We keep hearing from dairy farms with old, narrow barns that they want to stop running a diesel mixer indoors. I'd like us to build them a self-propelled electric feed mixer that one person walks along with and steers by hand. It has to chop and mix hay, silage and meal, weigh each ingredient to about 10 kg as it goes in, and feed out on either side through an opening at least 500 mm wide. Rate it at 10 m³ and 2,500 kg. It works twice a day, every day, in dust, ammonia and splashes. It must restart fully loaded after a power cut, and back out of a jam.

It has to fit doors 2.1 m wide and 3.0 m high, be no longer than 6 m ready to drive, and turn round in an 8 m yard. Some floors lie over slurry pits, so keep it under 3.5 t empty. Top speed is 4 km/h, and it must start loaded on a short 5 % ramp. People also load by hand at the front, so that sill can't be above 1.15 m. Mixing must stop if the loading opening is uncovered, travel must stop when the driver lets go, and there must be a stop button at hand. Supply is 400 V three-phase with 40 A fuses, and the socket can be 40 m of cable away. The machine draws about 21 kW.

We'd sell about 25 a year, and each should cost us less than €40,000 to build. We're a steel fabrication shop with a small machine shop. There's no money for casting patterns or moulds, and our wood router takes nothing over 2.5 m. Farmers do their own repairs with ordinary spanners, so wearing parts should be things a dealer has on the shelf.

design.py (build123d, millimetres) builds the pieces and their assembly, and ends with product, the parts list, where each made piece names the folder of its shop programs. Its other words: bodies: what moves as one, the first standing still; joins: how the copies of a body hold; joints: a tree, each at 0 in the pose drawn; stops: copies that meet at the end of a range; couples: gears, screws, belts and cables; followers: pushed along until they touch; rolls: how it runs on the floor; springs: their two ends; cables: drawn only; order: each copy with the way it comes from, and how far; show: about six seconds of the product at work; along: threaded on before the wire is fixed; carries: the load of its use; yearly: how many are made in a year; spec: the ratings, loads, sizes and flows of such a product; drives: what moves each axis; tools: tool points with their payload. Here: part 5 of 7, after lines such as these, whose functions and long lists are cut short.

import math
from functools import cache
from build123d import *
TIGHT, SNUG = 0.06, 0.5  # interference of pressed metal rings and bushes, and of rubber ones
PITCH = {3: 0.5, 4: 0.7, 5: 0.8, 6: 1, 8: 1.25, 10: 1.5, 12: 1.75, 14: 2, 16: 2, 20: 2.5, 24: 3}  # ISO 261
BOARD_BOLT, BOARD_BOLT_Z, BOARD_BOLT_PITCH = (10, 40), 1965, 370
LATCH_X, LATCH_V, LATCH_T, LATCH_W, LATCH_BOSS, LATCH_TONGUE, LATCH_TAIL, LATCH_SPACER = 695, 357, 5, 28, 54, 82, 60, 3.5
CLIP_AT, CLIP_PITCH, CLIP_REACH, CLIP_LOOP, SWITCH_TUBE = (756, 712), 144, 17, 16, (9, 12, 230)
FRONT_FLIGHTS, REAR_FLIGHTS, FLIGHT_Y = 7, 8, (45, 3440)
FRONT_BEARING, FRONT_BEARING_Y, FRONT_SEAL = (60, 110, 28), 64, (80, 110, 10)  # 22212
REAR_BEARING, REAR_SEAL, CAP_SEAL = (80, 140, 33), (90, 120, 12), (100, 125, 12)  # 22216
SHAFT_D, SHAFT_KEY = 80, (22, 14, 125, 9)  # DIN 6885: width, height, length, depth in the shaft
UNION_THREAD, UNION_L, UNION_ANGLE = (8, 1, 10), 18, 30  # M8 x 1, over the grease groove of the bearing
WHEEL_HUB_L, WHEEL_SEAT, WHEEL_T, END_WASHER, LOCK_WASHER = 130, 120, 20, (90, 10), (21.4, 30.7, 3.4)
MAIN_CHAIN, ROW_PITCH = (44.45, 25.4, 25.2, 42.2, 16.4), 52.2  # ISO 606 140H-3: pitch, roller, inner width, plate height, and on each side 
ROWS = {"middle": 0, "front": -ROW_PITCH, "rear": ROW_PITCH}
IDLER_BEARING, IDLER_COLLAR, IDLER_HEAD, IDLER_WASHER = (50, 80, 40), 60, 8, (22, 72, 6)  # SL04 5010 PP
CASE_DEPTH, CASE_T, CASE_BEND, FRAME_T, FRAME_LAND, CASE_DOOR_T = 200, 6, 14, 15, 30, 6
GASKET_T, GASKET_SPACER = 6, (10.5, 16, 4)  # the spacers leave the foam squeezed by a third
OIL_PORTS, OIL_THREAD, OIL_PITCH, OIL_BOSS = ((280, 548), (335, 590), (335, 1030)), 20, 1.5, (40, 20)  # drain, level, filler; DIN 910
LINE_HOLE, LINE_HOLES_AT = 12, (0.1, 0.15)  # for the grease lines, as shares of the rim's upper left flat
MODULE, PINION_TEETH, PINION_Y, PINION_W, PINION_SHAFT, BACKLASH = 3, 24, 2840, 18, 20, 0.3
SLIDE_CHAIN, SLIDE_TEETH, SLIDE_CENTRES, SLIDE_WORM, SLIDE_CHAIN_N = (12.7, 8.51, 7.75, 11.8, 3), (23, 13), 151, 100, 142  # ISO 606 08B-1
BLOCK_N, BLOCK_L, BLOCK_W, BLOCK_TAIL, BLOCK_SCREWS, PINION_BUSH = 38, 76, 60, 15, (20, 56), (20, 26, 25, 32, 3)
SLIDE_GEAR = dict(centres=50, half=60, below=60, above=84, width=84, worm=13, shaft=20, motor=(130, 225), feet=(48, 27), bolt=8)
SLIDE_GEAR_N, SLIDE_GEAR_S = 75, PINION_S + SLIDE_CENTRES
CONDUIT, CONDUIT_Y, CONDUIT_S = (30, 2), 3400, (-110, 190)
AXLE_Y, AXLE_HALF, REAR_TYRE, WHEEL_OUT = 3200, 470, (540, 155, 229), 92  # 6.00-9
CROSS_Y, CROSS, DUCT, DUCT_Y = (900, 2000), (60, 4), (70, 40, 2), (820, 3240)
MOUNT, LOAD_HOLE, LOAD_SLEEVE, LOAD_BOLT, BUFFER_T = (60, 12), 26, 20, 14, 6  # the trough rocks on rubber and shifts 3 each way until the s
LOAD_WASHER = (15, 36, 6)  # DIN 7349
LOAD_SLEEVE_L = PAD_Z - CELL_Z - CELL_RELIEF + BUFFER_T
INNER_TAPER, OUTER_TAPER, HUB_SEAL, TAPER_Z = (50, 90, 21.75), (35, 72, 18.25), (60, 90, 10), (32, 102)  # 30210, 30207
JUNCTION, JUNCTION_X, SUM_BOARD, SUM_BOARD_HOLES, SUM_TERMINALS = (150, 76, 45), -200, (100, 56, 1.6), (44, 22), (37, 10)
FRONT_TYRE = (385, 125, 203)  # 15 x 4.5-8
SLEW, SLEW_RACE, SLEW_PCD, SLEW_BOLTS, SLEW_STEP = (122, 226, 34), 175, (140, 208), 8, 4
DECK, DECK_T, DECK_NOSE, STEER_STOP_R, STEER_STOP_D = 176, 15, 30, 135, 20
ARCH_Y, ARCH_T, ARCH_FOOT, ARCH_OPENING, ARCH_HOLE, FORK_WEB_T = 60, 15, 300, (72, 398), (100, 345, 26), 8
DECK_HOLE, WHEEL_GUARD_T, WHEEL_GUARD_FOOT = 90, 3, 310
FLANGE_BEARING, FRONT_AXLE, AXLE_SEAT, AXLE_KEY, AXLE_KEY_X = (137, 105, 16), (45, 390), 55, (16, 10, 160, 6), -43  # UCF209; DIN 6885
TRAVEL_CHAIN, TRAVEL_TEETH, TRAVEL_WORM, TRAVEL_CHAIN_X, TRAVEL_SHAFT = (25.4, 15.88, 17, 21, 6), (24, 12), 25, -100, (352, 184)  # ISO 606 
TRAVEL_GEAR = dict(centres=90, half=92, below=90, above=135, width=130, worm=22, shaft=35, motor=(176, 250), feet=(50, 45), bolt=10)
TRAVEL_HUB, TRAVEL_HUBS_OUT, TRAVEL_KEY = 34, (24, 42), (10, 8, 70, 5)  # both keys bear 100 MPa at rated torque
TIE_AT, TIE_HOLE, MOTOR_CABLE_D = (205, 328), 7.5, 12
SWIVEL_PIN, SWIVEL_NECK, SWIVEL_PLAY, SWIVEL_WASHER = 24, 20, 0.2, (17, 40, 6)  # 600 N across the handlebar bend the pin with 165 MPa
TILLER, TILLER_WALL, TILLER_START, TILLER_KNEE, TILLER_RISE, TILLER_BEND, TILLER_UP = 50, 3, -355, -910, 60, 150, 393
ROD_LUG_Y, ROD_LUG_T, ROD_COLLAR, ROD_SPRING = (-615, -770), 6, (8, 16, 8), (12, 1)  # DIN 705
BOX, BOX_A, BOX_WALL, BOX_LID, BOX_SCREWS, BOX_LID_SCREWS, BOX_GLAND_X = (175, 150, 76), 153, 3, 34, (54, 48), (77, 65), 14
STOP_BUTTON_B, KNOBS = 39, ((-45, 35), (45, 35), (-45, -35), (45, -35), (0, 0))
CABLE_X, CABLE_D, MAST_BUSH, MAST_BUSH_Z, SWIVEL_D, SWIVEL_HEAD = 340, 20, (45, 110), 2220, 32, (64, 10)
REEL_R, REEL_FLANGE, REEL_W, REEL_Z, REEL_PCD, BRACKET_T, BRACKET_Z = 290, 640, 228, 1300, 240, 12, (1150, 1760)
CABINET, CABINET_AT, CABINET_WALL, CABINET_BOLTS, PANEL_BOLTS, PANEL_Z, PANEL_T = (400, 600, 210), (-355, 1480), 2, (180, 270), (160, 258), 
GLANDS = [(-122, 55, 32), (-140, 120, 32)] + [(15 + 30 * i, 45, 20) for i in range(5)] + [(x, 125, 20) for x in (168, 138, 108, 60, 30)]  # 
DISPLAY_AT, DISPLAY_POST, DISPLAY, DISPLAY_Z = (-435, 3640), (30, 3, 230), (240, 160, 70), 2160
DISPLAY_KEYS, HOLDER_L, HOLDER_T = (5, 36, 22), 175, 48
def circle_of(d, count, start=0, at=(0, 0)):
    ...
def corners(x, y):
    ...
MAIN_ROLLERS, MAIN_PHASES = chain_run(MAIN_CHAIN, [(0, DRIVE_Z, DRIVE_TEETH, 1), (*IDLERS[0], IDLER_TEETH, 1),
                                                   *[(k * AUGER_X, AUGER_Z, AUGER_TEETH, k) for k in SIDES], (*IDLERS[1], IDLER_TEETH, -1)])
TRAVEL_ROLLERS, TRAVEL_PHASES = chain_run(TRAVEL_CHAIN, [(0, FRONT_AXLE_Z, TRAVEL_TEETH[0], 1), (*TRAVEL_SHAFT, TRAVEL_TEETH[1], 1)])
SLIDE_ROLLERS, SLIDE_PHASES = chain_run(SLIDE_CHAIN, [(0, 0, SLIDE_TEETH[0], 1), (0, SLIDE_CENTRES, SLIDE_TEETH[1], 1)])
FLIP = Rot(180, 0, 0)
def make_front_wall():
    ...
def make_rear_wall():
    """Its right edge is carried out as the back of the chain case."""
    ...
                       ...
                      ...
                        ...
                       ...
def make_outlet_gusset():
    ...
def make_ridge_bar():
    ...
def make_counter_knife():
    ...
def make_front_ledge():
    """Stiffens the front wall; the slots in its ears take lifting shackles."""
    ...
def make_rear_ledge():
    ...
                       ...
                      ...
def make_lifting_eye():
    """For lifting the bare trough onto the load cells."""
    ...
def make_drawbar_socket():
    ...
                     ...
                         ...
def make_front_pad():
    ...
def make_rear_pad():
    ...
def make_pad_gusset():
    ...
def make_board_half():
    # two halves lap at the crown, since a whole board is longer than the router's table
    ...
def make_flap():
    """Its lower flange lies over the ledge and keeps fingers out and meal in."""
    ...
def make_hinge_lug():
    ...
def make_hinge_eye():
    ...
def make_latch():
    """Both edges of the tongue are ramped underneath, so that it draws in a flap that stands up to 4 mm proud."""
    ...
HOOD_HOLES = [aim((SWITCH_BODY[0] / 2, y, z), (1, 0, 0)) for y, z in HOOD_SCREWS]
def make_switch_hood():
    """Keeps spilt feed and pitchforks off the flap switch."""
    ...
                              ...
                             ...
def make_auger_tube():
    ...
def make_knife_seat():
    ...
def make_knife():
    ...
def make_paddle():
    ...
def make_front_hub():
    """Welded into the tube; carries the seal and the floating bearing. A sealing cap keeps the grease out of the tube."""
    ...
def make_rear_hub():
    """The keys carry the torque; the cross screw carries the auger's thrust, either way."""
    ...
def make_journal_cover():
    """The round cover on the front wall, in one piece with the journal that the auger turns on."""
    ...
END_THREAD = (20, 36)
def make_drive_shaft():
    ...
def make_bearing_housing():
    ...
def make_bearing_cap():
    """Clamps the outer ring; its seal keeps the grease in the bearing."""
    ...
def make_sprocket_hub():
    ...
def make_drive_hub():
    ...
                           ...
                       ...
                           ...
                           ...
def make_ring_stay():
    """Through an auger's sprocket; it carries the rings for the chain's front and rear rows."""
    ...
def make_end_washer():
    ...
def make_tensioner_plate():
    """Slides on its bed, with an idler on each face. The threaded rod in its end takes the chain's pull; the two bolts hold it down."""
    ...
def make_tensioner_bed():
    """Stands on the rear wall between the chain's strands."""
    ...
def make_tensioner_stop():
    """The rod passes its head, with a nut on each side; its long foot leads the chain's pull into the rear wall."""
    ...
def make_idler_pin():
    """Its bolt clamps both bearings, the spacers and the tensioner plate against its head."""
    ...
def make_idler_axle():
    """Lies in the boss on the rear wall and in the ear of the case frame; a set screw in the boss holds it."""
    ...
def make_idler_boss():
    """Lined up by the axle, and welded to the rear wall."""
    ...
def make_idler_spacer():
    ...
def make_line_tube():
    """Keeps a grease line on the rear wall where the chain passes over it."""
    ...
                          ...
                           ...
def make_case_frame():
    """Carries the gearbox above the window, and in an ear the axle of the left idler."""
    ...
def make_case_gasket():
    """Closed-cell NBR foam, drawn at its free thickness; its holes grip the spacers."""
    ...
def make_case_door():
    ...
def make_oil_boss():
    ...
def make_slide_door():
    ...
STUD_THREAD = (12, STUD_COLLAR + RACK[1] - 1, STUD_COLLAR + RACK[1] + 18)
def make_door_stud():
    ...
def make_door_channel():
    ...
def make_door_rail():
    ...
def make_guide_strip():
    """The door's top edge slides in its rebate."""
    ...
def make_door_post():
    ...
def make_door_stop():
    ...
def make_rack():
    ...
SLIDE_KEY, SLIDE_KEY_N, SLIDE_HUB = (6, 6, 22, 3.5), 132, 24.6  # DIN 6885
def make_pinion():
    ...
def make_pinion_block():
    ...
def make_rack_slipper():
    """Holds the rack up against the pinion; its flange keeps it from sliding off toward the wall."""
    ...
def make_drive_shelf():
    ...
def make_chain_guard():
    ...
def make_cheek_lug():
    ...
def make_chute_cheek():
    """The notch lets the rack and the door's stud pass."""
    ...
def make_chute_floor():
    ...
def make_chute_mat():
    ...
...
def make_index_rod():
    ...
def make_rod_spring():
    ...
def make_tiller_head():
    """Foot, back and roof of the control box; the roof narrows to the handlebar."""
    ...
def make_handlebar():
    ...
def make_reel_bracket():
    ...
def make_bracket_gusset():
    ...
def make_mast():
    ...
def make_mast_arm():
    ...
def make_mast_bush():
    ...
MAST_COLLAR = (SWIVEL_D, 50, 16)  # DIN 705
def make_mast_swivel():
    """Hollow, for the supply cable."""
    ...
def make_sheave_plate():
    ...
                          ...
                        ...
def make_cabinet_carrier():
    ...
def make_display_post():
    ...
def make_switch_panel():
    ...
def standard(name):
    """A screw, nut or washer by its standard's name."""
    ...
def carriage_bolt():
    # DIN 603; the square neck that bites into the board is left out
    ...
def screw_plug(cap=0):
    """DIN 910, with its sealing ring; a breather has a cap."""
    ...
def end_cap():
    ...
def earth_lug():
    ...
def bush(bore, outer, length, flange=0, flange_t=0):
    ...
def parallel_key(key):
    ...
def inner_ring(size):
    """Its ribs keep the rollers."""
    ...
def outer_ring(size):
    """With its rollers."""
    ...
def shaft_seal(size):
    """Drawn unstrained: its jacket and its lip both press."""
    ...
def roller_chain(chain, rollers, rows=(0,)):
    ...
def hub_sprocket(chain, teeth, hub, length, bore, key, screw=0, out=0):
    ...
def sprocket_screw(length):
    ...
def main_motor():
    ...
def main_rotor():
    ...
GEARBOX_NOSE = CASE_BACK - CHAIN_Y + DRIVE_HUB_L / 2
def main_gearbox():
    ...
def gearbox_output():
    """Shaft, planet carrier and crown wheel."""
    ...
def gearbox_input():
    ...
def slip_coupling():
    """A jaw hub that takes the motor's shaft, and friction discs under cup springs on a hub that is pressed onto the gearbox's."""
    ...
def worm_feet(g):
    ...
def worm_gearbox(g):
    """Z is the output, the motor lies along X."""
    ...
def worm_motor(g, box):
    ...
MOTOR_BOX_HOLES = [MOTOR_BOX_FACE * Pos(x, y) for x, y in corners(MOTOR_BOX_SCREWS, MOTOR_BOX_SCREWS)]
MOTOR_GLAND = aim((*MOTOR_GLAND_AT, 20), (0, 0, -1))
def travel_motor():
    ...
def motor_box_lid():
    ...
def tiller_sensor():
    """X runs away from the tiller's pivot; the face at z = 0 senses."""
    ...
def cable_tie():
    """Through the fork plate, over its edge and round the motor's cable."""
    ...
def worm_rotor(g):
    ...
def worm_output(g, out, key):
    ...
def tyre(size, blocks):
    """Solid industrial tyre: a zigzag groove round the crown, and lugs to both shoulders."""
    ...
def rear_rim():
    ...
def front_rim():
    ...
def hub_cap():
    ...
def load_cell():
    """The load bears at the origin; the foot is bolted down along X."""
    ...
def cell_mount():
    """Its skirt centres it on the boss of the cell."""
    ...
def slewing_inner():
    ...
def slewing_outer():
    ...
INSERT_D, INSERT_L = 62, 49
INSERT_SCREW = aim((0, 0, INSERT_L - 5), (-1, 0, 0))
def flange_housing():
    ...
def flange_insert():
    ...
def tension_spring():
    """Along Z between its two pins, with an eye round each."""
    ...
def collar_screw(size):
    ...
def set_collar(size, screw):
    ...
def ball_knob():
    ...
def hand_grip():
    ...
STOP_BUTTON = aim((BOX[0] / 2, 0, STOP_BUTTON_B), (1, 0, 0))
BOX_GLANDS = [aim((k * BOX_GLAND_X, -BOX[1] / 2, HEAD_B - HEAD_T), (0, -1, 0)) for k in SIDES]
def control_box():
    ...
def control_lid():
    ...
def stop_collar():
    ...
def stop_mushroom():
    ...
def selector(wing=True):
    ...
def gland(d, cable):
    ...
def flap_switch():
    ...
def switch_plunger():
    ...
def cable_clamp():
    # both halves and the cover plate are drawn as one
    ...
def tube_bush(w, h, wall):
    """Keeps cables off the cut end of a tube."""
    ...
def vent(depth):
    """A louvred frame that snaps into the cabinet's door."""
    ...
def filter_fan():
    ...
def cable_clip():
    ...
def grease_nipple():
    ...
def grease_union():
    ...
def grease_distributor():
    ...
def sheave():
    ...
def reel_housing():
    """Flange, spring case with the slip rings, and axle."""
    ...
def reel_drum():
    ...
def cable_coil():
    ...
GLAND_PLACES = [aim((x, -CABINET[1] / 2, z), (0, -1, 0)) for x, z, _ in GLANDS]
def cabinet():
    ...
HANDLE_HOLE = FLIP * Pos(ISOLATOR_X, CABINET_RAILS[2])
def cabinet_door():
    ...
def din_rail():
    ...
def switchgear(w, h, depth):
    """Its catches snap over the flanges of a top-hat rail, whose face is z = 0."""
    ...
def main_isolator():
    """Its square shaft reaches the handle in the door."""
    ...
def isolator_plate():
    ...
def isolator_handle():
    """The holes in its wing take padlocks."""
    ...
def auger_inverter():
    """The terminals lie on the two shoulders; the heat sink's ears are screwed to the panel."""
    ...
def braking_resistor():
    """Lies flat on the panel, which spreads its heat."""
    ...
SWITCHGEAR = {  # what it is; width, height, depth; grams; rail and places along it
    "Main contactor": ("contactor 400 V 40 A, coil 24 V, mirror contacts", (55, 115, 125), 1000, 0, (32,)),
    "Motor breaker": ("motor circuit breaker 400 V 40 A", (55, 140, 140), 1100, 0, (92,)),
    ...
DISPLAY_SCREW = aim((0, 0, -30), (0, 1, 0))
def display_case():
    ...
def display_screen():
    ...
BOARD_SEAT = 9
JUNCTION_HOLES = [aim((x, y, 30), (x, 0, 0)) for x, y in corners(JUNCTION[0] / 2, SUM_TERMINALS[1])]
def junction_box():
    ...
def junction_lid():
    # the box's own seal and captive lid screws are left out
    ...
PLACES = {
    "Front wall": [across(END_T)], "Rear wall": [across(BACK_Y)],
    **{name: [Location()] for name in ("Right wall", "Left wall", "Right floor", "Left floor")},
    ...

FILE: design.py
# Screws are of class 8.8, those in the chain drive and the hubs' cross screws 10.9; the tensioner's washers are of 300 HV. A screw in a tapped hole goes in with threadlocker, which also seals the holes that reach the oil bath.
FASTENERS = {
    "Counter knife screw": "ISO10642 M12x30", "Board nut": "ISO7040 M10",
    "Hinge bolt": "ISO4017 M10x45", "Hinge nut": "ISO7040 M10", "Latch spring washer": "DIN137 M10", "Latch bolt": "ISO4017 M10x30", "Latch nut": "ISO7040 M10",
    "Latch stop": "ISO4762 M6x10", "Flap switch screw": "ISO4762 M5x45", "Hood screw": "ISO7045 M4x8", "Clip screw": "ISO4017 M6x12",
    "Knife screw": "ISO10642 M12x40", "Knife nut": "ISO7040 M12", "Hub cross screw": "ISO4762 M12x130", "Cover bolt": "ISO4017 M14x35", "Grease plug": "ISO4026 M10x10", "Housing bolt": "ISO4017 M14x70",
    "End bolt": "ISO4017 M20x40", "Clamp washer": "ISO7089 M14", "Tensioner bolt": "ISO4762 M14x55", "Tensioner rod": "ROD M20x170", "Tensioner nut": "ISO4032 M20", "Case screw": "ISO4017 M10x20",
    "Idler set screw": "ISO4026 M8x12", "Earth screw": "ISO4017 M10x16", "Gearbox bolt": "ISO4017 M14x35", "Motor bolt": "ISO4017 M16x55", "Motor nut": "ISO7040 M16",
    "Rack nut": "ISO7040 M12", "Rail bolt": "ISO4017 M8x50", "Rail nut": "ISO7040 M8", "Sprocket set screw": "ISO4026 M6x8", "Slipper bolt": "ISO4017 M10x35",
    "Block screw": "ISO10642 M10x30", "Shelf bolt": "ISO4017 M8x25", "Guard screw": "ISO4017 M8x16", "Cheek bolt": "ISO4017 M8x25", "Cheek nut": "ISO7040 M8",
    "Mat screw": "ISO7380 M6x25", "Mat nut": "ISO7040 M6",
    "Cell bolt": "ISO4017 M20x70", "Load bolt": "ISO4017 M14x80", "Axle washer": "ISO7089 M24", "Axle nut": "ISO7040 M24", "Wheel bolt": "ISO4017 M16x30",
    "Junction seal": "NYLON M5", "Junction screw": "ISO7045 M5x10", "Summing board screw": "ISO7045 M3x6",
    "Deck screw": "ISO4762 M8x40", "Slewing bolt": "ISO4017 M8x45", "Insert set screw": "ISO4026 M8x8", "Flange bolt": "ISO4017 M14x30", "Travel set screw": "ISO4026 M8x12",
    "Bracket screw": "ISO4762 M8x70", "Cable clamp screw": "ISO4762 M6x45", "Tray washer": "ISO7089 M8", "Tray screw": "ISO4017 M8x16",
    "Motor box screw": "ISO7045 M4x16", "Bearing stop": "ISO4762 M8x12", "Sensor screw": "ISO4762 M4x20",
    "Travel gearbox bolt": "ISO4017 M10x30", "Jack screw": "ISO4017 M12x55", "Jack nut": "ISO4035 M12", "Pivot bolt": "ISO4017 M12x50", "Pivot washer": "ISO7089 M12", "Pivot nut": "ISO7040 M12",
    "Swivel nut": "ISO7040 M16", "Collar screw": "ISO4026 M4x5", "Lid screw": "ISO7045 M4x25", "Box seal": "NYLON M5", "Box screw": "ISO7045 M5x20", "Box nut": "ISO7040 M5",
    "Mast bolt": "ISO4017 M12x55", "Mast collar screw": "ISO4026 M8x10", "Sheave bolt": "ISO4017 M12x55", "Sheave nut": "ISO7040 M12", "Guide bolt": "ISO4017 M8x50", "Guide nut": "ISO7040 M8",
    "Reel bolt": "ISO4017 M12x30", "Cabinet seal": "NYLON M8", "Cabinet screw": "ISO4017 M8x12", "Panel screw": "ISO4017 M8x12", "Top hat screw": "ISO7045 M4x6", "Inverter screw": "ISO4762 M5x10",
    "Resistor screw": "ISO4762 M5x10", "Display screw": "ISO4026 M8x12", "Distributor screw": "ISO4762 M6x45",
}


def thread(d, place, depth, male=False, pitch=None):
    """From the place's origin into its -Z."""
    return {"male": male, "d": d, "pitch": pitch or PITCH[d], "from": tuple(place.position), "to": tuple((place * Pos(0, 0, -depth)).position)}


GREEN, IVORY, STEEL, STAINLESS, ZINC = "#0c9a46 paint", "#dcdbd0 paint", "steel", "stainless steel", "zinc steel"
BLACK, GREY, DARK, BLUE = "black plastic", "#c9ccd2 plastic", "#45484c paint", "#1d3f7a paint"
MOTOR_UNIT = "three-phase motor 400 V 18.5 kW 1470 rpm, IEC 180M B5, with thermistor"
GEARBOX_UNIT = "right-angle planetary gearbox 26.5:1, 5000 N m, peak 7500 N m, with coupling lantern"
IDLER_UNIT = "sealed full-complement roller bearing SL04 5010 PP, 50 x 80 x 40"
SLIDE_UNIT = "worm gearbox motor 400 V 0.18 kW 100:1, size 50, self-locking, with rotary limit switch"
TRAVEL_UNIT = "worm gearbox motor 400 V 2.2 kW 25:1, size 90, with spring-applied brake 16 N m"
REEL_UNIT = "spring cable reel with slip rings 400 V 63 A, end-of-cable switch 24 V and 50 m of PUR reeling cable 4 x 10 mm2, 20 mm"
WHEEL_UNIT = "treaded solid polyurethane drive wheel 15 x 4.5-8 for 2500 kg, keyed bore 55"
SLEW_UNIT = "four-point slewing bearing 122 x 226 x 34"
HANDLE_UNIT = "door-coupling rotary handle for the main switch, with door interlock, for three padlocks, IP65"

BOUGHT = {  # shape, what is ordered, finish, grams, threads
    "Board bolt": (carriage_bolt, "carriage bolt DIN 603 M10 x 40", ZINC, 36, [thread(BOARD_BOLT[0], Pos(0, 0, 26 - BOARD_BOLT[1]), 26, True)]),
    "Hub plug": (end_cap, "rubber-coated sealing cap VK 20 x 7, NBR", "black rubber", 4),
    **{name: (lambda: bush(*LOCK_WASHER), "wedge-lock washer pair M20", ZINC, 9) for name in ("End lock washer", "Cell lock washer")},
    "Gasket spacer": (lambda: bush(*GASKET_SPACER), "steel spacer 10.5 x 16 x 4", ZINC, 4),
    "Oil plug": (screw_plug, "screw plug DIN 910 M20 x 1.5 with sealing ring", ZINC, 85, [thread(OIL_THREAD, Location(), OIL_BOSS[1], True, OIL_PITCH)]),
    "Breather plug": (lambda: screw_plug(12), "filler and breather plug M20 x 1.5 with sealing ring", ZINC, 95, [thread(OIL_THREAD, Location(), OIL_BOSS[1], True, OIL_PITCH)]),
    "Earth lug": (earth_lug, "tinned copper earth cable lug 16 mm2, M10", ZINC, 12),
    "Junction gland": (lambda: gland(12, 5), "cable gland M12 x 1.5", BLACK, 5, [thread(12, Location(), 9, True, 1.5)]),
    "Latch spacer": (lambda: bush(10.5, 30, LATCH_SPACER), "nylon spacer 10.5 x 30 x 3.5", "white plastic", 3),
    "Flap switch": (flap_switch, "safety limit switch with roller plunger, 24 V, IP67", GREY, 220, [thread(4, p, 9) for p in HOOD_HOLES]),
    "Switch plunger": (switch_plunger, "safety limit switch with roller plunger, 24 V, IP67", STAINLESS, 16),
    "Conduit bush": (lambda: tube_bush(CONDUIT[0], *CONDUIT), "rubber grommet for the end of tube 30 x 30 x 2", "black rubber", 1.5),
    "Duct bush": (lambda: tube_bush(*DUCT), "rubber grommet for the end of tube 70 x 40 x 2", "black rubber", 3),
    "Tiller bush": (lambda: tube_bush(TILLER, TILLER, TILLER_WALL), "rubber grommet for the end of tube 50 x 50 x 3", "black rubber", 3),
    "Arch grommet": (lambda: bush(ARCH_HOLE[2] - 2, ARCH_HOLE[2] + SNUG, ARCH_T, ARCH_HOLE[2] + 5, 2), "rubber grommet 26 mm", "black rubber", 2),
    "Filter fan": (filter_fan, "filter fan 24 V 20 W, 160 m3/h, 177 x 177, IP54", GREY, 800),
    "Outlet filter": (lambda: vent(12), "outlet filter 177 x 177, IP54", GREY, 250),
    "Cable clip": (cable_clip, "rubber-lined P-clip 12 mm, DIN 3016", ZINC, 9),
    "Switch conduit": (lambda: bush(*SWITCH_TUBE), "PVC conduit 12 x 1.5, 230 long", GREY, 16),
    "Front bearing inner": (lambda: inner_ring(FRONT_BEARING), "spherical roller bearing 22212", STEEL, 350),
    "Front bearing outer": (lambda: outer_ring(FRONT_BEARING), "spherical roller bearing 22212", STEEL, 800),
    "Rear bearing inner": (lambda: inner_ring(REAR_BEARING), "spherical roller bearing 22216 with grease groove, W33", STEEL, 650),
    "Rear bearing outer": (lambda: outer_ring(REAR_BEARING), "spherical roller bearing 22216 with grease groove, W33", STEEL, 1450),
    "Front seal": (lambda: shaft_seal(FRONT_SEAL), "radial shaft seal 80 x 110 x 10, NBR", "black rubber", 60),
    "Rear seal": (lambda: shaft_seal(REAR_SEAL), "radial shaft seal 90 x 120 x 12, NBR", "black rubber", 80),
    "Grease nipple": (grease_nipple, "grease nipple M8, DIN 71412", ZINC, 5, [thread(8, Location(), 6, True)]),
    "Shaft key": (lambda: parallel_key(SHAFT_KEY), "parallel key DIN 6885 A 22 x 14 x 125", STEEL, 290),
    "Cap seal": (lambda: shaft_seal(CAP_SEAL), "radial shaft seal 100 x 125 x 12, NBR", "black rubber", 75),
    "Grease union": (grease_union, "straight union M8 x 1 for 6 mm grease line", ZINC, 12, [thread(UNION_THREAD[0], Location(), 7, True, UNION_THREAD[1])]),
    "Line grommet": (lambda: bush(6, LINE_HOLE + SNUG, CASE_T, LINE_HOLE + 5, 2), "rubber grommet 12 mm for 6 mm line, NBR", "black rubber", 1),
    "Idler bearing inner": (lambda: inner_ring(IDLER_BEARING), IDLER_UNIT, STEEL, 280),
    "Idler bearing outer": (lambda: outer_ring(IDLER_BEARING), IDLER_UNIT, STEEL, 480),
    "Idler washer": (lambda: bush(*IDLER_WASHER), "extra large washer ISO 7094 for M20", ZINC, 170),
    "Slip coupling": (slip_coupling, "friction torque limiter with jaw coupling, set to 210 N m, keyed bores 48 and 35", STEEL, 5500),

    "Main chain": (lambda: roller_chain(MAIN_CHAIN, MAIN_ROLLERS, ROWS.values()), f"triplex roller chain ISO 606 140H-3, {len(MAIN_ROLLERS)} links", "blackened steel", 85000),
    "Main gearbox": (main_gearbox, GEARBOX_UNIT, DARK, 64000),
    "Gearbox output": (gearbox_output, GEARBOX_UNIT, STEEL, 33000, [thread(20, Pos(0, 0, 1 - GEARBOX_NOSE) * FLIP, END_THREAD[1] + 4)]),
    "Gearbox input": (gearbox_input, GEARBOX_UNIT, STEEL, 3000),
    "Main motor": (main_motor, MOTOR_UNIT, DARK, 125000),
    "Main rotor": (main_rotor, MOTOR_UNIT, STEEL, 45000),
    "Pinion bush": (lambda: bush(PINION_BUSH[0], PINION_BUSH[1] + TIGHT, *PINION_BUSH[2:]), "flanged bronze bush 20 x 26 x 25", "bronze", 55),
    "Pinion key": (lambda: parallel_key(SLIDE_KEY), "parallel key DIN 6885 A 6 x 6 x 22", STEEL, 6),
    "Pinion sprocket": (lambda: hub_sprocket(SLIDE_CHAIN, SLIDE_TEETH[0], 38, SLIDE_HUB, PINION_SHAFT, SLIDE_KEY, 6), "sprocket 08B-1, 23 teeth, bore 20", "blackened steel", 480,
                        [thread(6, sprocket_screw(SLIDE_HUB) * Pos(0, 0, 19), 9)]),
    "Slide sprocket": (lambda: hub_sprocket(SLIDE_CHAIN, SLIDE_TEETH[1], 38, SLIDE_HUB, PINION_SHAFT, SLIDE_KEY, 6), "sprocket 08B-1, 13 teeth, bore 20", "blackened steel", 220,
                       [thread(6, sprocket_screw(SLIDE_HUB) * Pos(0, 0, 19), 9)]),
    "Slide chain": (lambda: roller_chain(SLIDE_CHAIN, SLIDE_ROLLERS), f"roller chain 08B-1, {len(SLIDE_ROLLERS)} links", "blackened steel", 370),
    "Slide gearbox": (lambda: worm_gearbox(SLIDE_GEAR), SLIDE_UNIT, "#93a9bd paint", 2400, [thread(8, p, 19) for p in worm_feet(SLIDE_GEAR)]),
    "Slide output": (lambda: worm_output(SLIDE_GEAR, SLIDE_CHAIN_N + 6 - SLIDE_GEAR_N, SLIDE_KEY), SLIDE_UNIT, STEEL, 1300),
    "Slide motor": (lambda: worm_motor(SLIDE_GEAR, (100, 80)), SLIDE_UNIT, BLUE, 3600),
    "Slide rotor": (lambda: worm_rotor(SLIDE_GEAR), SLIDE_UNIT, STEEL, 1400),
    "Load cell": (load_cell, "shear beam load cell 4.4 t, 350 ohm, 10 V, IP68", STAINLESS, 1700),
    "Cell mount": (cell_mount, "steel-laminated elastomer bearing 60 x 12 for a 4.4 t load cell", "black rubber", 130),
    "Load sleeve": (lambda: bush(LOAD_BOLT + 0.5, LOAD_SLEEVE, LOAD_SLEEVE_L), "steel spacer 14.5 x 20 x 60", ZINC, 70),
    "Load buffer": (lambda: bush(LOAD_SLEEVE, LOAD_WASHER[1], BUFFER_T), "rubber buffer ring 20 x 36 x 6", "black rubber", 5),
    "Load washer": (lambda: bush(*LOAD_WASHER), "heavy washer DIN 7349 for M14", ZINC, 40),
    "Hub seal": (lambda: shaft_seal(HUB_SEAL), "radial shaft seal 60 x 90 x 10, NBR", "black rubber", 45),
    "Inner cone": (lambda: inner_ring(INNER_TAPER), "tapered roller bearing 30210", STEEL, 200),
    "Inner cup": (lambda: outer_ring(INNER_TAPER), "tapered roller bearing 30210", STEEL, 340),
    "Outer cone": (lambda: inner_ring(OUTER_TAPER), "tapered roller bearing 30207", STEEL, 120),
    "Outer cup": (lambda: outer_ring(OUTER_TAPER), "tapered roller bearing 30207", STEEL, 210),
    "Hub cap": (hub_cap, "grease cap 72 mm", IVORY, 90),
    "Rear rim": (rear_rim, "solid rubber wheel 6.00-9 on a steel rim, 5 holes on 140", "#c4c8cc paint", 8000),
    "Rear tyre": (lambda: tyre(REAR_TYRE, 18), "solid rubber wheel 6.00-9 on a steel rim, 5 holes on 140", "black rubber", 26000),
    "Junction box": (junction_box, "junction box 150 x 76 x 49, IP66", GREY, 130,
                     [*[thread(3, Pos(x, y, BOARD_SEAT), 7) for x, y in corners(*SUM_BOARD_HOLES)], *[thread(12, p, 3, pitch=1.5) for p in JUNCTION_HOLES]]),
    "Junction lid": (junction_lid, "junction box 150 x 76 x 49, IP66", GREY, 50),
    "Slewing inner": (slewing_inner, SLEW_UNIT, STEEL, 2900),
    "Slewing outer": (slewing_outer, SLEW_UNIT, STEEL, 3400, [thread(8, Pos(x, y, SLEW[2]), SLEW[2] - SLEW_STEP) for x, y in circle_of(SLEW_PCD[1], SLEW_BOLTS, 22.5)]),
    "Axle key": (lambda: parallel_key(AXLE_KEY), "parallel key DIN 6885 A 16 x 10 x 160", STEEL, 195),
    "Front rim": (front_rim, WHEEL_UNIT, "#b23a22 paint", 7500),
    "Front tyre": (lambda: tyre(FRONT_TYRE, 14), WHEEL_UNIT, "black rubber", 10000),
    "Wheel sprocket": (lambda: hub_sprocket(TRAVEL_CHAIN, TRAVEL_TEETH[0], 90, -TRAVEL_CHAIN_X - FRONT_TYRE[1] / 2, AXLE_SEAT, AXLE_KEY, out=TRAVEL_HUBS_OUT[0]),
                       "sprocket 16B-1, 24 teeth, hub on both sides, bore 55", "blackened steel", 4600),
    "Flange housing": (flange_housing, "flange bearing UCF209", BLUE, 1700),
    "Flange insert": (flange_insert, "flange bearing UCF209", STEEL, 680, [thread(8, INSERT_SCREW * Pos(0, 0, INSERT_D / 2), 8.5)]),
    "Travel gearbox": (lambda: worm_gearbox(TRAVEL_GEAR), TRAVEL_UNIT, DARK, 8000, [thread(10, p, 24) for p in worm_feet(TRAVEL_GEAR)]),
    "Travel motor": (travel_motor, TRAVEL_UNIT, "#6c7076 paint", 15000, [thread(20, MOTOR_GLAND, 10, pitch=1.5), *[thread(4, p, 12) for p in MOTOR_BOX_HOLES]]),
    "Motor box lid": (motor_box_lid, TRAVEL_UNIT, "#6c7076 paint", 150),
    "Motor gland": (lambda: gland(20, MOTOR_CABLE_D), "cable gland M20 x 1.5", GREY, 15, [thread(20, Location(), 9, True, 1.5)]),
    "Cable tie": (cable_tie, "cable tie 4.8 x 200, UV-proof", BLACK, 1),
    "Cable clamp": (cable_clamp, "clamp DIN 3015-1, size 3, bore 21.3, TPE halves with steel cover plate", BLACK, 65),
    "Deck grommet": (lambda: bush(DECK_HOLE - 4, DECK_HOLE + SNUG, DECK_T, DECK_HOLE + 10, 2), "rubber grommet 90 mm", "black rubber", 15),
    "Tiller sensor": (tiller_sensor, "inductive safety sensor 24 V, two channels, 4 mm range, IP67", "black plastic", 40),
    "Travel rotor": (lambda: worm_rotor(TRAVEL_GEAR), TRAVEL_UNIT, STEEL, 6000),
    "Travel output": (lambda: worm_output(TRAVEL_GEAR, TRAVEL_HUBS_OUT[1] - TRAVEL_CHAIN_X, TRAVEL_KEY), TRAVEL_UNIT, STEEL, 5500),
    "Travel sprocket": (lambda: hub_sprocket(TRAVEL_CHAIN, TRAVEL_TEETH[1], 66, TRAVEL_HUB, TRAVEL_GEAR["shaft"], TRAVEL_KEY, 8, TRAVEL_HUBS_OUT[1]), "sprocket 16B-1, 12 teeth, hub on both sides, bore 35", STEEL, 1850,
                        [thread(8, sprocket_screw(TRAVEL_HUB) * Pos(0, 0, 33), 15.5)]),
    "Travel chain": (lambda: roller_chain(TRAVEL_CHAIN, TRAVEL_ROLLERS), f"roller chain 16B-1, {len(TRAVEL_ROLLERS)} links", "blackened steel", 3150),
    "Tiller spring": (tension_spring, "tension spring 4.5 x 30, 42 coils, free length 250 in the eyes, 5.8 N/mm", ZINC, 450),
    "Rod collar": (lambda: set_collar(ROD_COLLAR, 4), "set collar DIN 705 A 8", ZINC, 9, [thread(4, collar_screw(ROD_COLLAR) * Pos(0, 0, ROD_COLLAR[1] / 2), 4)]),
    "Rod knob": (ball_knob, "ball knob DIN 319 32 x M8", BLACK, 22, [thread(8, FLIP, 15)]),
    "Swivel washer": (lambda: bush(*SWIVEL_WASHER), "heavy washer DIN 7349 for M16, A2", STAINLESS, 48),
    "Hand grip": (hand_grip, "rubber handlebar grip for 22 mm", "black rubber", 70),
    "Control box": (control_box, "control enclosure 175 x 150 x 110, IP66", GREY, 420,
                    [*[thread(4, Pos(x, y, BOX[2]), 14) for x, y in corners(*BOX_LID_SCREWS)], thread(22, STOP_BUTTON, BOX_WALL, pitch=1.5), *[thread(16, p, BOX_WALL, pitch=1.5) for p in BOX_GLANDS]]),
    "Control lid": (control_lid, "control enclosure 175 x 150 x 110, IP66", GREY, 160, [thread(22, Pos(x, y, BOX_LID), BOX_WALL, pitch=1.5) for x, y in KNOBS]),
    "Stop collar": (stop_collar, "emergency stop button 22 mm, 24 V, two break contacts", "yellow plastic", 60, [thread(22, Location(), 45, True, 1.5)]),
    "Stop mushroom": (stop_mushroom, "emergency stop button 22 mm, 24 V, two break contacts", "red plastic", 20),
    "Selector switch": (selector, "selector switch 22 mm, 24 V, three positions", BLACK, 50, [thread(22, Location(), 45, True, 1.5)]),
    "Jog switch": (selector, "selector switch 22 mm, 24 V, three positions, spring return", BLACK, 50, [thread(22, Location(), 45, True, 1.5)]),
    "Speed knob": (selector, "speed potentiometer 22 mm, 10 V, forward and reverse, centre detent", BLACK, 50, [thread(22, Location(), 45, True, 1.5)]),
    "Reset button": (lambda: selector(False), "push button 22 mm, 24 V, one make contact", "#1d3f9a plastic", 40, [thread(22, Location(), 45, True, 1.5)]),
    "Box gland": (lambda: gland(16, 9), "cable gland M16 x 1.5", BLACK, 10, [thread(16, Location(), 9, True, 1.5)]),
    "Mast collar": (lambda: set_collar(MAST_COLLAR, 8), "set collar DIN 705 A 32", ZINC, 140, [thread(8, collar_screw(MAST_COLLAR) * Pos(0, 0, MAST_COLLAR[1] / 2), 9)]),
    "Sheave": (sheave, "polyamide cable sheave 256 x 28, bore 20", "#cfcdb4 plastic", 1350),
    "Reel housing": (reel_housing, REEL_UNIT, DARK, 32000, [thread(12, Pos(x, y) * FLIP, 22) for x, y in circle_of(REEL_PCD, 4, 45)]),
    "Reel drum": (reel_drum, REEL_UNIT, ZINC, 22000),
    "Cable coil": (cable_coil, REEL_UNIT, "black rubber", 36000),
    "Cabinet": (cabinet, "steel switch cabinet 400 x 600 x 228, IP66, with earth stud", "#c9ccc8 paint", 11000,
                [*[thread(8, Pos(x, y, PANEL_Z), PANEL_Z - CABINET_WALL) for x, y in corners(*PANEL_BOLTS)], *[thread(g[2], p, CABINET_WALL, pitch=1.5) for p, g in zip(GLAND_PLACES, GLANDS)]]),
    "Cabinet door": (cabinet_door, "steel switch cabinet 400 x 600 x 228, IP66, with earth stud", "#c9ccc8 paint", 3700, [thread(22, HANDLE_HOLE, CABINET_WALL, pitch=1.5)]),
    "Top hat rail": (din_rail, "top-hat rail 35 x 7.5, EN 60715", ZINC, 60),
    **{name: (main_isolator if name == "Main isolator" else lambda size=size: switchgear(*size), what, "#8d9299 plastic", grams) for name, (what, size, grams, *_) in SWITCHGEAR.items()},
    "Auger inverter": (auger_inverter, "vector inverter 400 V 22 kW 45 A, 68 A for 60 s, with safe torque off, choke, EMC filter and thermistor input", "#45484c plastic", 9500),
    "Braking resistor": (braking_resistor, "aluminium-housed braking resistor 150 ohm 150 W with thermal switch", "aluminium", 420),
    "Isolator plate": (isolator_plate, HANDLE_UNIT, "yellow plastic", 50, [thread(22, Location(), 25, True, 1.5)]),
    "Isolator handle": (isolator_handle, HANDLE_UNIT, "red plastic", 40),
    "Power gland": (lambda: gland(32, CABLE_D), "cable gland M32 x 1.5", BLACK, 40, [thread(32, Location(), 9, True, 1.5)]),
    "Control gland": (lambda: gland(20, 12), "cable gland M20 x 1.5", BLACK, 15, [thread(20, Location(), 9, True, 1.5)]),
    "Display": (display_case, "weighing indicator 24 V with post holder, IP68", "#9aa0a4 plastic", 2400, [thread(8, DISPLAY_SCREW * Pos(0, 0, HOLDER_T / 2), (HOLDER_T - DISPLAY_POST[0]) / 2)]),
    "Display screen": (display_screen, "weighing indicator 24 V with post holder, IP68", "#56604f plastic", 100),
    "Grease distributor": (grease_distributor, "progressive grease distributor, five outlets", ZINC, 1100),
}


def copies(name, shape=None):
    """Every copy of a piece, in its place."""
    if shape is None:
        shape = standard(FASTENERS[name]) if name in FASTENERS else BOUGHT[name][0]()
    return [place * shape for place in PLACES[name]]


def folder(name):
    return name.lower().replace(" ", "_")


if __name__ == "__main__":
    assembly = Compound(children=[
        *copies("Front wall", make_front_wall()),  # Front wall
        *copies("Rear wall", make_rear_wall()),  # Rear wall
        *copies("Right wall", make_right_wall()),  # Right wall
        *copies("Left wall", make_left_wall()),  # Left wall
        *copies("Right floor", make_right_floor()),  # Right floor
        *copies("Left floor", make_left_floor()),  # Left floor
        *copies("Outlet gusset", make_outlet_gusset()),  # Outlet gusset
        *copies("Ridge bar", make_ridge_bar()),  # Ridge bar
        *copies("Counter knife", make_counter_knife()),  # Counter knife
        *copies("Counter knife screw"),  # Counter knife screw
        *copies("Front ledge", make_front_ledge()),  # Front ledge
        *copies("Rear ledge", make_rear_ledge()),  # Rear ledge
        *copies("Right post", make_right_post()),  # Right post
        *copies("Left post", make_left_post()),  # Left post
        *copies("Lifting eye", make_lifting_eye()),  # Lifting eye
        *copies("Drawbar socket", make_drawbar_socket()),  # Drawbar socket
        *copies("Bulkhead", make_bulkhead()),  # Bulkhead
        *copies("Front pad", make_front_pad()),  # Front pad
        *copies("Pad bulkhead", make_pad_bulkhead()),  # Pad bulkhead
        *copies("Rear pad", make_rear_pad()),  # Rear pad
        *copies("Pad gusset", make_pad_gusset()),  # Pad gusset
        *copies("Board half", make_board_half()),  # Board half
        *copies("Board bolt"),  # Board bolt
        *copies("Board nut"),  # Board nut
        *copies("Flap", make_flap()),  # Flap
        *copies("Hinge lug", make_hinge_lug()),  # Hinge lug
        *copies("Hinge eye", make_hinge_eye()),  # Hinge eye
        *copies("Hinge bolt"),  # Hinge bolt
        *copies("Hinge nut"),  # Hinge nut
        *copies("Latch spacer"),  # Latch spacer
        *copies("Latch", make_latch()),  # Latch
        *copies("Latch spring washer"),  # Latch spring washer
        *copies("Latch bolt"),  # Latch bolt
        *copies("Latch nut"),  # Latch nut
        *copies("Latch stop"),  # Latch stop
        *copies("Flap switch"),  # Flap switch
        *copies("Switch plunger"),  # Switch plunger
        *copies("Flap switch screw"),  # Flap switch screw
        *copies("Switch hood", make_switch_hood()),  # Switch hood
        *copies("Hood screw"),  # Hood screw
        *copies("Switch conduit"),  # Switch conduit
        *copies("Cable clip"),  # Cable clip
        *copies("Clip screw"),  # Clip screw
        *copies("Auger tube", make_auger_tube()),  # Auger tube
        *copies("Front hub", make_front_hub()),  # Front hub
        *copies("Rear hub", make_rear_hub()),  # Rear hub
        *copies("Right hand flight", make_right_hand_flight()),  # Right hand flight
        *copies("Left hand flight", make_left_hand_flight()),  # Left hand flight
        *copies("Knife seat", make_knife_seat()),  # Knife seat
        *copies("Knife", make_knife()),  # Knife
        *copies("Knife screw"),  # Knife screw
        *copies("Knife nut"),  # Knife nut
        *copies("Paddle", make_paddle()),  # Paddle
        *copies("Hub cross screw"),  # Hub cross screw
        *copies("Front bearing inner"),  # Front bearing inner
        *copies("Front bearing outer"),  # Front bearing outer
        *copies("Front seal"),  # Front seal
        *copies("Hub plug"),  # Hub plug
        *copies("Journal cover", make_journal_cover()),  # Journal cover
        *copies("Cover bolt"),  # Cover bolt
        *copies("Grease nipple"),  # Grease nipple
        *copies("Grease plug"),  # Grease plug
        *copies("Drive shaft", make_drive_shaft()),  # Drive shaft
        *copies("Shaft key"),  # Shaft key
        *copies("Bearing housing", make_bearing_housing()),  # Bearing housing
        *copies("Rear seal"),  # Rear seal
        *copies("Rear bearing inner"),  # Rear bearing inner
        *copies("Rear bearing outer"),  # Rear bearing outer
        *copies("Bearing cap", make_bearing_cap()),  # Bearing cap
        *copies("Cap seal"),  # Cap seal
        *copies("Grease union"),  # Grease union
        *copies("Housing bolt"),  # Housing bolt
        *copies("Sprocket hub", make_sprocket_hub()),  # Sprocket hub
        *copies("Auger sprocket", make_auger_sprocket()),  # Auger sprocket
        *copies("Ring stay", make_ring_stay()),  # Ring stay
        *copies("Auger ring", make_auger_ring()),  # Auger ring
        *copies("Drive hub", make_drive_hub()),  # Drive hub
        *copies("Drive sprocket", make_drive_sprocket()),  # Drive sprocket
        *copies("End washer", make_end_washer()),  # End washer
        *copies("End lock washer"),  # End lock washer
        *copies("End bolt"),  # End bolt
        *copies("Tensioner bed", make_tensioner_bed()),  # Tensioner bed
        *copies("Tensioner plate", make_tensioner_plate()),  # Tensioner plate
        *copies("Clamp washer"),  # Clamp washer
        *copies("Tensioner bolt"),  # Tensioner bolt
        *copies("Tensioner nut"),  # Tensioner nut
        *copies("Tensioner rod"),  # Tensioner rod
        *copies("Tensioner stop", make_tensioner_stop()),  # Tensioner stop
        *copies("Idler pin", make_idler_pin()),  # Idler pin
        *copies("Idler boss", make_idler_boss()),  # Idler boss
        *copies("Idler axle", make_idler_axle()),  # Idler axle
        *copies("Idler set screw"),  # Idler set screw
        *copies("Idler spacer", make_idler_spacer()),  # Idler spacer
        *copies("Idler sprocket", make_idler_sprocket()),  # Idler sprocket
        *copies("Idler bearing inner"),  # Idler bearing inner
        *copies("Idler bearing outer"),  # Idler bearing outer
        *copies("Idler washer"),  # Idler washer
        *copies("Main chain"),  # Main chain
        *copies("Left case rim", make_left_case_rim()),  # Left case rim
        *copies("Right case rim", make_right_case_rim()),  # Right case rim
        *copies("Line grommet"),  # Line grommet
        *copies("Line tube", make_line_tube()),  # Line tube
        *copies("Case frame", make_case_frame()),  # Case frame
        *copies("Case gasket", make_case_gasket()),  # Case gasket
        *copies("Gasket spacer"),  # Gasket spacer
        *copies("Case door", make_case_door()),  # Case door
        *copies("Case screw"),  # Case screw
        *copies("Oil boss", make_oil_boss()),  # Oil boss
        *copies("Oil plug"),  # Oil plug
        *copies("Breather plug"),  # Breather plug
        *copies("Earth lug"),  # Earth lug
        *copies("Earth screw"),  # Earth screw
        *copies("Main gearbox"),  # Main gearbox
        *copies("Gearbox output"),  # Gearbox output
        *copies("Gearbox input"),  # Gearbox input
        *copies("Gearbox bolt"),  # Gearbox bolt
        *copies("Slip coupling"),  # Slip coupling
        *copies("Main motor"),  # Main motor
        *copies("Main rotor"),  # Main rotor
        *copies("Motor bolt"),  # Motor bolt
        *copies("Motor nut"),  # Motor nut
        *copies("Slide door", make_slide_door()),  # Slide door
        *copies("Door stud", make_door_stud()),  # Door stud
        *copies("Rack", make_rack()),  # Rack
        *copies("Rack nut"),  # Rack nut
        *copies("Door channel", make_door_channel()),  # Door channel
        *copies("Door rail", make_door_rail()),  # Door rail
        *copies("Guide strip", make_guide_strip()),  # Guide strip
        *copies("Rail bolt"),  # Rail bolt
        *copies("Rail nut"),  # Rail nut
        *copies("Door post", make_door_post()),  # Door post
        *copies("Door stop", make_door_stop()),  # Door stop
        *copies("Pinion", make_pinion()),  # Pinion
        *copies("Pinion block", make_pinion_block()),  # Pinion block
        *copies("Pinion bush"),  # Pinion bush
        *copies("Pinion key"),  # Pinion key
        *copies("Pinion sprocket"),  # Pinion sprocket
        *copies("Slide sprocket"),  # Slide sprocket
        *copies("Sprocket set screw"),  # Sprocket set screw
        *copies("Slide chain"),  # Slide chain
        *copies("Rack slipper", make_rack_slipper()),  # Rack slipper
        *copies("Slipper bolt"),  # Slipper bolt
        *copies("Drive shelf", make_drive_shelf()),  # Drive shelf
        *copies("Block screw"),  # Block screw
        *copies("Shelf bolt"),  # Shelf bolt
        *copies("Slide gearbox"),  # Slide gearbox
        *copies("Slide output"),  # Slide output
        *copies("Slide motor"),  # Slide motor
        *copies("Slide rotor"),  # Slide rotor
        *copies("Chain guard", make_chain_guard()),  # Chain guard
        *copies("Guard screw"),  # Guard screw
        *copies("Cheek lug", make_cheek_lug()),  # Cheek lug
        *copies("Chute cheek", make_chute_cheek()),  # Chute cheek
        *copies("Chute floor", make_chute_floor()),  # Chute floor
        *copies("Cheek bolt"),  # Cheek bolt
        *copies("Cheek nut"),  # Cheek nut
        *copies("Chute mat", make_chute_mat()),  # Chute mat
        *copies("Mat strip", make_mat_strip()),  # Mat strip
        *copies("Mat screw"),  # Mat screw
        *copies("Mat nut"),  # Mat nut
        *copies("Conduit", make_conduit()),  # Conduit
        *copies("Conduit bush"),  # Conduit bush
        *copies("Duct bush"),  # Duct bush
        *copies("Frame rail", make_frame_rail()),  # Frame rail
        *copies("Front cross member", make_front_cross_member()),  # Front cross member
        *copies("Middle cross member", make_middle_cross_member()),  # Middle cross member
        *copies("Rear cross beam", make_rear_cross_beam()),  # Rear cross beam
        *copies("Axle beam", make_axle_beam()),  # Axle beam
        *copies("Cable duct", make_cable_duct()),  # Cable duct
        *copies("Head plate", make_head_plate()),  # Head plate
        *copies("Steering stop", make_steering_stop()),  # Steering stop
        *copies("Drop plate", make_drop_plate()),  # Drop plate
        *copies("Axle web", make_axle_web()),  # Axle web
        *copies("Cell pad", make_cell_pad()),  # Cell pad
        *copies("Load cell"),  # Load cell
        *copies("Cell lock washer"),  # Cell lock washer
        *copies("Cell bolt"),  # Cell bolt
        *copies("Cell mount"),  # Cell mount
        *copies("Load sleeve"),  # Load sleeve
        *copies("Load buffer"),  # Load buffer
        *copies("Load washer"),  # Load washer
        *copies("Load bolt"),  # Load bolt
        *copies("Stub axle", make_stub_axle()),  # Stub axle
        *copies("Wheel hub", make_wheel_hub()),  # Wheel hub
        *copies("Hub seal"),  # Hub seal
        *copies("Inner cone"),  # Inner cone
        *copies("Inner cup"),  # Inner cup
        *copies("Outer cone"),  # Outer cone
        *copies("Outer cup"),  # Outer cup
        *copies("Axle washer"),  # Axle washer
        *copies("Axle nut"),  # Axle nut
        *copies("Hub cap"),  # Hub cap
        *copies("Rear rim"),  # Rear rim
        *copies("Rear tyre"),  # Rear tyre
        *copies("Wheel bolt"),  # Wheel bolt
        *copies("Junction box"),  # Junction box
        *copies("Junction lid"),  # Junction lid
        *copies("Junction gland"),  # Junction gland
        *copies("Junction seal"),  # Junction seal
        *copies("Junction screw"),  # Junction screw
        *copies("Summing board", make_summing_board()),  # Summing board
        *copies("Summing board screw"),  # Summing board screw
        *copies("Fork plate", make_fork_plate()),  # Fork plate
        *copies("Fork arch", make_fork_arch()),  # Fork arch
        *copies("Fork web", make_fork_web()),  # Fork web
        *copies("Fork deck", make_fork_deck()),  # Fork deck
        *copies("Gearbox plate", make_gearbox_plate()),  # Gearbox plate
        *copies("Slewing inner"),  # Slewing inner
        *copies("Slewing outer"),  # Slewing outer
        *copies("Deck screw"),  # Deck screw
        *copies("Slewing bolt"),  # Slewing bolt
        *copies("Clamp bracket", make_clamp_bracket()),  # Clamp bracket
        *copies("Bracket screw"),  # Bracket screw
        *copies("Cable clamp"),  # Cable clamp
        *copies("Cable clamp screw"),  # Cable clamp screw
        *copies("Cable tray", make_cable_tray()),  # Cable tray
        *copies("Tray washer"),  # Tray washer
        *copies("Tray screw"),  # Tray screw
        *copies("Front axle", make_front_axle()),  # Front axle
        *copies("Axle key"),  # Axle key
        *copies("Front rim"),  # Front rim
        *copies("Front tyre"),  # Front tyre
        *copies("Wheel sprocket"),  # Wheel sprocket
        *copies("Short spacer", make_short_spacer()),  # Short spacer
        *copies("Long spacer", make_long_spacer()),  # Long spacer
        *copies("Flange housing"),  # Flange housing
        *copies("Flange insert"),  # Flange insert
        *copies("Insert set screw"),  # Insert set screw
        *copies("Flange bolt"),  # Flange bolt
        *copies("Travel gearbox"),  # Travel gearbox
        *copies("Travel motor"),  # Travel motor
        *copies("Travel rotor"),  # Travel rotor
        *copies("Travel output"),  # Travel output
        *copies("Travel sprocket"),  # Travel sprocket
        *copies("Travel set screw"),  # Travel set screw
        *copies("Travel gearbox bolt"),  # Travel gearbox bolt
        *copies("Travel chain"),  # Travel chain
        *copies("Jack bar", make_jack_bar()),  # Jack bar
        *copies("Jack nut"),  # Jack nut
        *copies("Jack screw"),  # Jack screw
        *copies("Arch grommet"),  # Arch grommet
        *copies("Wheel guard", make_wheel_guard()),  # Wheel guard
        *copies("Deck grommet"),  # Deck grommet
        *copies("Cable tie"),  # Cable tie
        *copies("Motor box lid"),  # Motor box lid
        *copies("Motor box screw"),  # Motor box screw
        *copies("Motor gland"),  # Motor gland
        *copies("Bearing stop"),  # Bearing stop
        *copies("Sensor pad", make_sensor_pad()),  # Sensor pad
        *copies("Tiller sensor"),  # Tiller sensor
        *copies("Sensor screw"),  # Sensor screw
        *copies("Tiller bush"),  # Tiller bush
        *copies("Stop pin", make_stop_pin()),  # Stop pin
        *copies("Spring pin", make_spring_pin()),  # Spring pin
        *copies("Tiller spring"),  # Tiller spring
        *copies("Carrier arm", make_carrier_arm()),  # Carrier arm
        *copies("Tiller carrier", make_tiller_carrier()),  # Tiller carrier
        *copies("Pivot sleeve", make_pivot_sleeve()),  # Pivot sleeve
        *copies("Pivot bolt"),  # Pivot bolt
        *copies("Pivot washer"),  # Pivot washer
        *copies("Pivot nut"),  # Pivot nut
        *copies("Index disc", make_index_disc()),  # Index disc
        *copies("Tiller tube", make_tiller_tube()),  # Tiller tube
        *copies("Swivel pin", make_swivel_pin()),  # Swivel pin
        *copies("Swivel washer"),  # Swivel washer
        *copies("Swivel nut"),  # Swivel nut
        *copies("Index pawl", make_index_pawl()),  # Index pawl
        *copies("Pawl guide", make_pawl_guide()),  # Pawl guide
        *copies("Rod lug", make_rod_lug()),  # Rod lug
        *copies("Index rod", make_index_rod()),  # Index rod
        *copies("Rod collar"),  # Rod collar
        *copies("Collar screw"),  # Collar screw
        *copies("Rod spring", make_rod_spring()),  # Rod spring
        *copies("Rod knob"),  # Rod knob
        *copies("Tiller head", make_tiller_head()),  # Tiller head
        *copies("Handlebar", make_handlebar()),  # Handlebar
        *copies("Hand grip"),  # Hand grip
        *copies("Control box"),  # Control box
        *copies("Control lid"),  # Control lid
        *copies("Lid screw"),  # Lid screw
        *copies("Box seal"),  # Box seal
        *copies("Box screw"),  # Box screw
        *copies("Box nut"),  # Box nut
        *copies("Stop collar"),  # Stop collar
        *copies("Stop mushroom"),  # Stop mushroom
        *copies("Selector switch"),  # Selector switch
        *copies("Jog switch"),  # Jog switch
        *copies("Speed knob"),  # Speed knob
        *copies("Reset button"),  # Reset button
        *copies("Box gland"),  # Box gland
        *copies("Reel bracket", make_reel_bracket()),  # Reel bracket
        *copies("Bracket gusset", make_bracket_gusset()),  # Bracket gusset
        *copies("Mast", make_mast()),  # Mast
        *copies("Mast bolt"),  # Mast bolt
        *copies("Mast arm", make_mast_arm()),  # Mast arm
        *copies("Mast bush", make_mast_bush()),  # Mast bush
        *copies("Mast swivel", make_mast_swivel()),  # Mast swivel
        *copies("Mast collar"),  # Mast collar
        *copies("Mast collar screw"),  # Mast collar screw
        *copies("Sheave plate", make_sheave_plate()),  # Sheave plate
        *copies("Sheave"),  # Sheave
        *copies("Sheave sleeve", make_sheave_sleeve()),  # Sheave sleeve
        *copies("Cable guide", make_cable_guide()),  # Cable guide
        *copies("Sheave bolt"),  # Sheave bolt
        *copies("Sheave nut"),  # Sheave nut
        *copies("Guide bolt"),  # Guide bolt
        *copies("Guide nut"),  # Guide nut
        *copies("Reel housing"),  # Reel housing
        *copies("Reel drum"),  # Reel drum
        *copies("Cable coil"),  # Cable coil
        *copies("Reel bolt"),  # Reel bolt
        *copies("Cabinet carrier", make_cabinet_carrier()),  # Cabinet carrier
        *copies("Cabinet"),  # Cabinet
        *copies("Cabinet door"),  # Cabinet door
        *copies("Cabinet seal"),  # Cabinet seal
        *copies("Cabinet screw"),  # Cabinet screw
        *copies("Switch panel", make_switch_panel()),  # Switch panel
        *copies("Panel screw"),  # Panel screw
        *copies("Top hat rail"),  # Top hat rail
        *copies("Top hat screw"),  # Top hat screw
        *copies("Motor breaker"),  # Motor breaker
        *copies("Main contactor"),  # Main contactor
        *copies("Auger inverter"),  # Auger inverter
        *copies("Inverter screw"),  # Inverter screw
        *copies("Travel inverter"),  # Travel inverter
        *copies("Braking resistor"),  # Braking resistor
        *copies("Resistor screw"),  # Resistor screw
        *copies("Power supply"),  # Power supply
        *copies("Safety relay"),  # Safety relay
        *copies("Slide starter"),  # Slide starter
        *copies("Main isolator"),  # Main isolator
        *copies("Isolator plate"),  # Isolator plate
        *copies("Isolator handle"),  # Isolator handle
        *copies("Branch breaker"),  # Branch breaker
        *copies("Terminal row"),  # Terminal row
        *copies("Filter fan"),  # Filter fan
        *copies("Outlet filter"),  # Outlet filter
        *copies("Power gland"),  # Power gland

        *copies("Control gland"),  # Control gland
        *copies("Display post", make_display_post()),  # Display post
        *copies("Display"),  # Display
        *copies("Display screen"),  # Display screen
        *copies("Display screw"),  # Display screw
        *copies("Grease distributor"),  # Grease distributor
        *copies("Distributor screw"),  # Distributor screw
    ])


# ================================================================ the product
def every(*names):
    return [f"{name}-{i + 1}" for name in names for i in range(len(PLACES[name]))]


def some(name, *numbers):
    return [f"{name}-{i}" for i in numbers]


def side(k, *names):
    """The copies on side k of pieces that come in pairs."""
    return [copy for name in names for half in [len(PLACES[name]) // 2] for copy in every(name)[half * (k > 0):][:half]]


def place_of(copy):
    name, number = copy.rsplit("-", 1)
    return PLACES[name][int(number) - 1]


def xyz(v):
    return [round(c, 4) + 0.0 for c in Vector(v)]


def point(place, *at):
    return xyz((place * Pos(*at)).position)


def way(place, *at):
    return xyz((place * Pos(*(at or (0, 0, 1)))).position - place.position)


HAND = {-1: "right", 1: "left"}
S355, S235, C45, V2A = "structural steel S355", "mild steel S235", "steel C45", "stainless steel 304"
MADE = {  # material, finish: pieces
    (S355, GREEN): ["Front wall", "Rear wall", "Right wall", "Left wall", "Right floor", "Left floor", "Outlet gusset", "Ridge bar", "Front ledge", "Rear ledge", "Right post", "Left post",
                    "Lifting eye", "Drawbar socket", "Bulkhead", "Pad bulkhead", "Front pad", "Rear pad", "Pad gusset", "Hinge eye", "Auger tube", "Front hub", "Rear hub", "Right hand flight",
                    "Left hand flight", "Knife seat", "Paddle", "Left case rim", "Right case rim", "Case frame", "Tensioner bed", "Tensioner stop", "Door channel", "Door rail", "Door post", "Door stop", "Drive shelf",
                    "Cheek lug", "Reel bracket", "Bracket gusset", "Cabinet carrier"],
    (S355, IVORY): ["Case door", "Oil boss", "Slide door", "Door stud", "Frame rail", "Front cross member", "Middle cross member", "Rear cross beam", "Axle beam", "Cable duct", "Head plate",
                    "Steering stop", "Drop plate", "Axle web", "Cell pad", "Stub axle", "Wheel hub", "Fork plate", "Fork arch", "Fork web", "Fork deck", "Gearbox plate", "Jack bar", "Wheel guard", "Sensor pad"],
    (S355, "blackened steel"): ["Bearing housing", "Bearing cap", "Sprocket hub", "End washer", "Tensioner plate", "Idler pin", "Drive hub", "Ring stay", "Idler spacer"],
    (S355, ZINC): ["Mast"], (S235, ZINC): ["Short spacer", "Long spacer", "Mast arm", "Mast bush", "Mast swivel", "Sheave plate", "Sheave sleeve", "Switch panel"],
    (V2A, STAINLESS): ["Flap", "Hinge lug", "Latch", "Switch hood", "Display post", "Rack", "Chain guard", "Chute cheek", "Chute floor", "Mat strip", "Conduit", "Stop pin", "Spring pin", "Carrier arm", "Pivot sleeve",
                       "Tiller carrier", "Index disc", "Tiller tube", "Swivel pin", "Index pawl", "Pawl guide", "Rod lug", "Index rod", "Rod spring", "Tiller head", "Handlebar"],
    (C45, GREEN): ["Journal cover"], (C45, "blackened steel"): ["Pinion"], ("alloy steel 42CrMo4", "blackened steel"): ["Drive shaft", "Front axle", "Knife", "Idler axle"],
    ("wear steel 450 HB", "blackened steel"): ["Counter knife", "Auger sprocket", "Drive sprocket", "Idler sprocket", "Auger ring"],
    ("aluminium 6061-T6", "aluminium"): ["Pinion block"], ("plywood", "spruce"): ["Board half"], ("HDPE", "white plastic"): ["Guide strip"],
    ("acetal (POM)", "white plastic"): ["Cable guide"], ("phosphor bronze", "bronze"): ["Rack slipper"], ("foam", "black rubber"): ["Case gasket"], ("rubber NR", "#3a3835 rubber"): ["Chute mat"],
    ("FR4", "green plastic"): ["Summing board"], (S235, GREEN): ["Idler boss", "Line tube"], (S235, IVORY): ["Clamp bracket"], ("HDPE", BLACK): ["Cable tray"],
}
PIECES = {name: {"folder": folder(name), "material": material, "finish": finish} for (material, finish), names in MADE.items() for name in names}
ON_STAINLESS = ("Hinge bolt", "Hinge nut", "Latch spring washer", "Latch bolt", "Latch nut", "Latch stop", "Flap switch screw", "Hood screw", "Mat screw", "Mat nut", "Swivel nut", "Box screw", "Box nut")
PIECES |= {name: {"bought": what, "finish": STAINLESS if name in ON_STAINLESS else "white plastic" if "NYLON" in what else ZINC} for name, what in FASTENERS.items()}
PIECES["Door stud"]["threads"] = [thread(STUD_THREAD[0], Pos(0, 0, STUD_THREAD[2]), STUD_THREAD[2] - STUD_THREAD[1], True)]
PIECES |= {name: {"bought": what, "finish": finish, "grams": grams, **({"threads": rest[0]} if rest else {})} for name, (_, what, finish, grams, *rest) in BOUGHT.items()}

FLIGHTS = {-1: every("Left hand flight")[:FRONT_FLIGHTS] + every("Right hand flight")[:REAR_FLIGHTS], 1: every("Right hand flight")[REAR_FLIGHTS:] + every("Left hand flight")[FRONT_FLIGHTS:]}
KEYS = {-1: every("Shaft key")[:4], 1: every("Shaft key")[4:8], 0: every("Shaft key")[8:]}
NUMBER = {-1: 1, 1: 2}


def one(k, name):
    return f"{name}-{NUMBER[k]}"


BODIES = {
    "chassis": [],
    "drive sprocket": every("Gearbox output", "Drive hub", "Drive sprocket") + KEYS[0] + ["End washer-3", "End lock washer-3", "End bolt-3"],
    "main rotor": every("Main rotor", "Slip coupling", "Gearbox input"), "flap": every("Flap", "Hinge lug"), "switch plunger": every("Switch plunger"),
    "fork": every("Fork plate", "Fork arch", "Fork web", "Fork deck", "Gearbox plate", "Jack bar", "Jack screw", "Jack nut", "Slewing inner", "Deck screw", "Flange housing", "Flange bolt", "Travel gearbox", "Travel motor",
                  "Travel gearbox bolt", "Travel chain", "Pivot sleeve", "Pivot bolt", "Pivot washer", "Pivot nut", "Tiller spring", "Arch grommet", "Wheel guard", "Deck grommet", "Cable tie",
                  "Motor box lid", "Motor box screw", "Motor gland", "Bearing stop", "Sensor pad", "Tiller sensor", "Sensor screw", "Clamp bracket", "Bracket screw")
    + some("Stop pin", 1, 2) + some("Spring pin", 3, 4) + some("Cable clamp", 2) + some("Cable clamp screw", 3, 4),
    "front wheel": every("Front axle", "Axle key", "Front rim", "Front tyre", "Wheel sprocket", "Short spacer", "Long spacer", "Flange insert", "Insert set screw"),
    "travel output": every("Travel output", "Travel sprocket", "Travel set screw"), "travel rotor": every("Travel rotor"),
    "carrier": every("Carrier arm", "Tiller carrier", "Index disc") + some("Stop pin", 3, 4) + some("Spring pin", 1, 2),
    "tiller": every("Tiller tube", "Swivel pin", "Swivel washer", "Swivel nut", "Pawl guide", "Rod lug", "Rod spring", "Tiller head", "Handlebar", "Hand grip", "Control box", "Control lid", "Lid screw",
                    "Box seal", "Box screw", "Box nut", "Stop collar", "Stop mushroom", "Selector switch", "Jog switch", "Speed knob", "Reset button", "Box gland", "Tiller bush"),
    "index rod": every("Index pawl", "Index rod", "Rod collar", "Collar screw", "Rod knob"),
    "mast head": every("Mast swivel", "Mast collar", "Mast collar screw", "Sheave plate", "Sheave sleeve", "Cable guide", "Sheave bolt", "Sheave nut", "Guide bolt", "Guide nut"),
    "sheave": every("Sheave"), "reel": every("Reel drum", "Cable coil"),
}
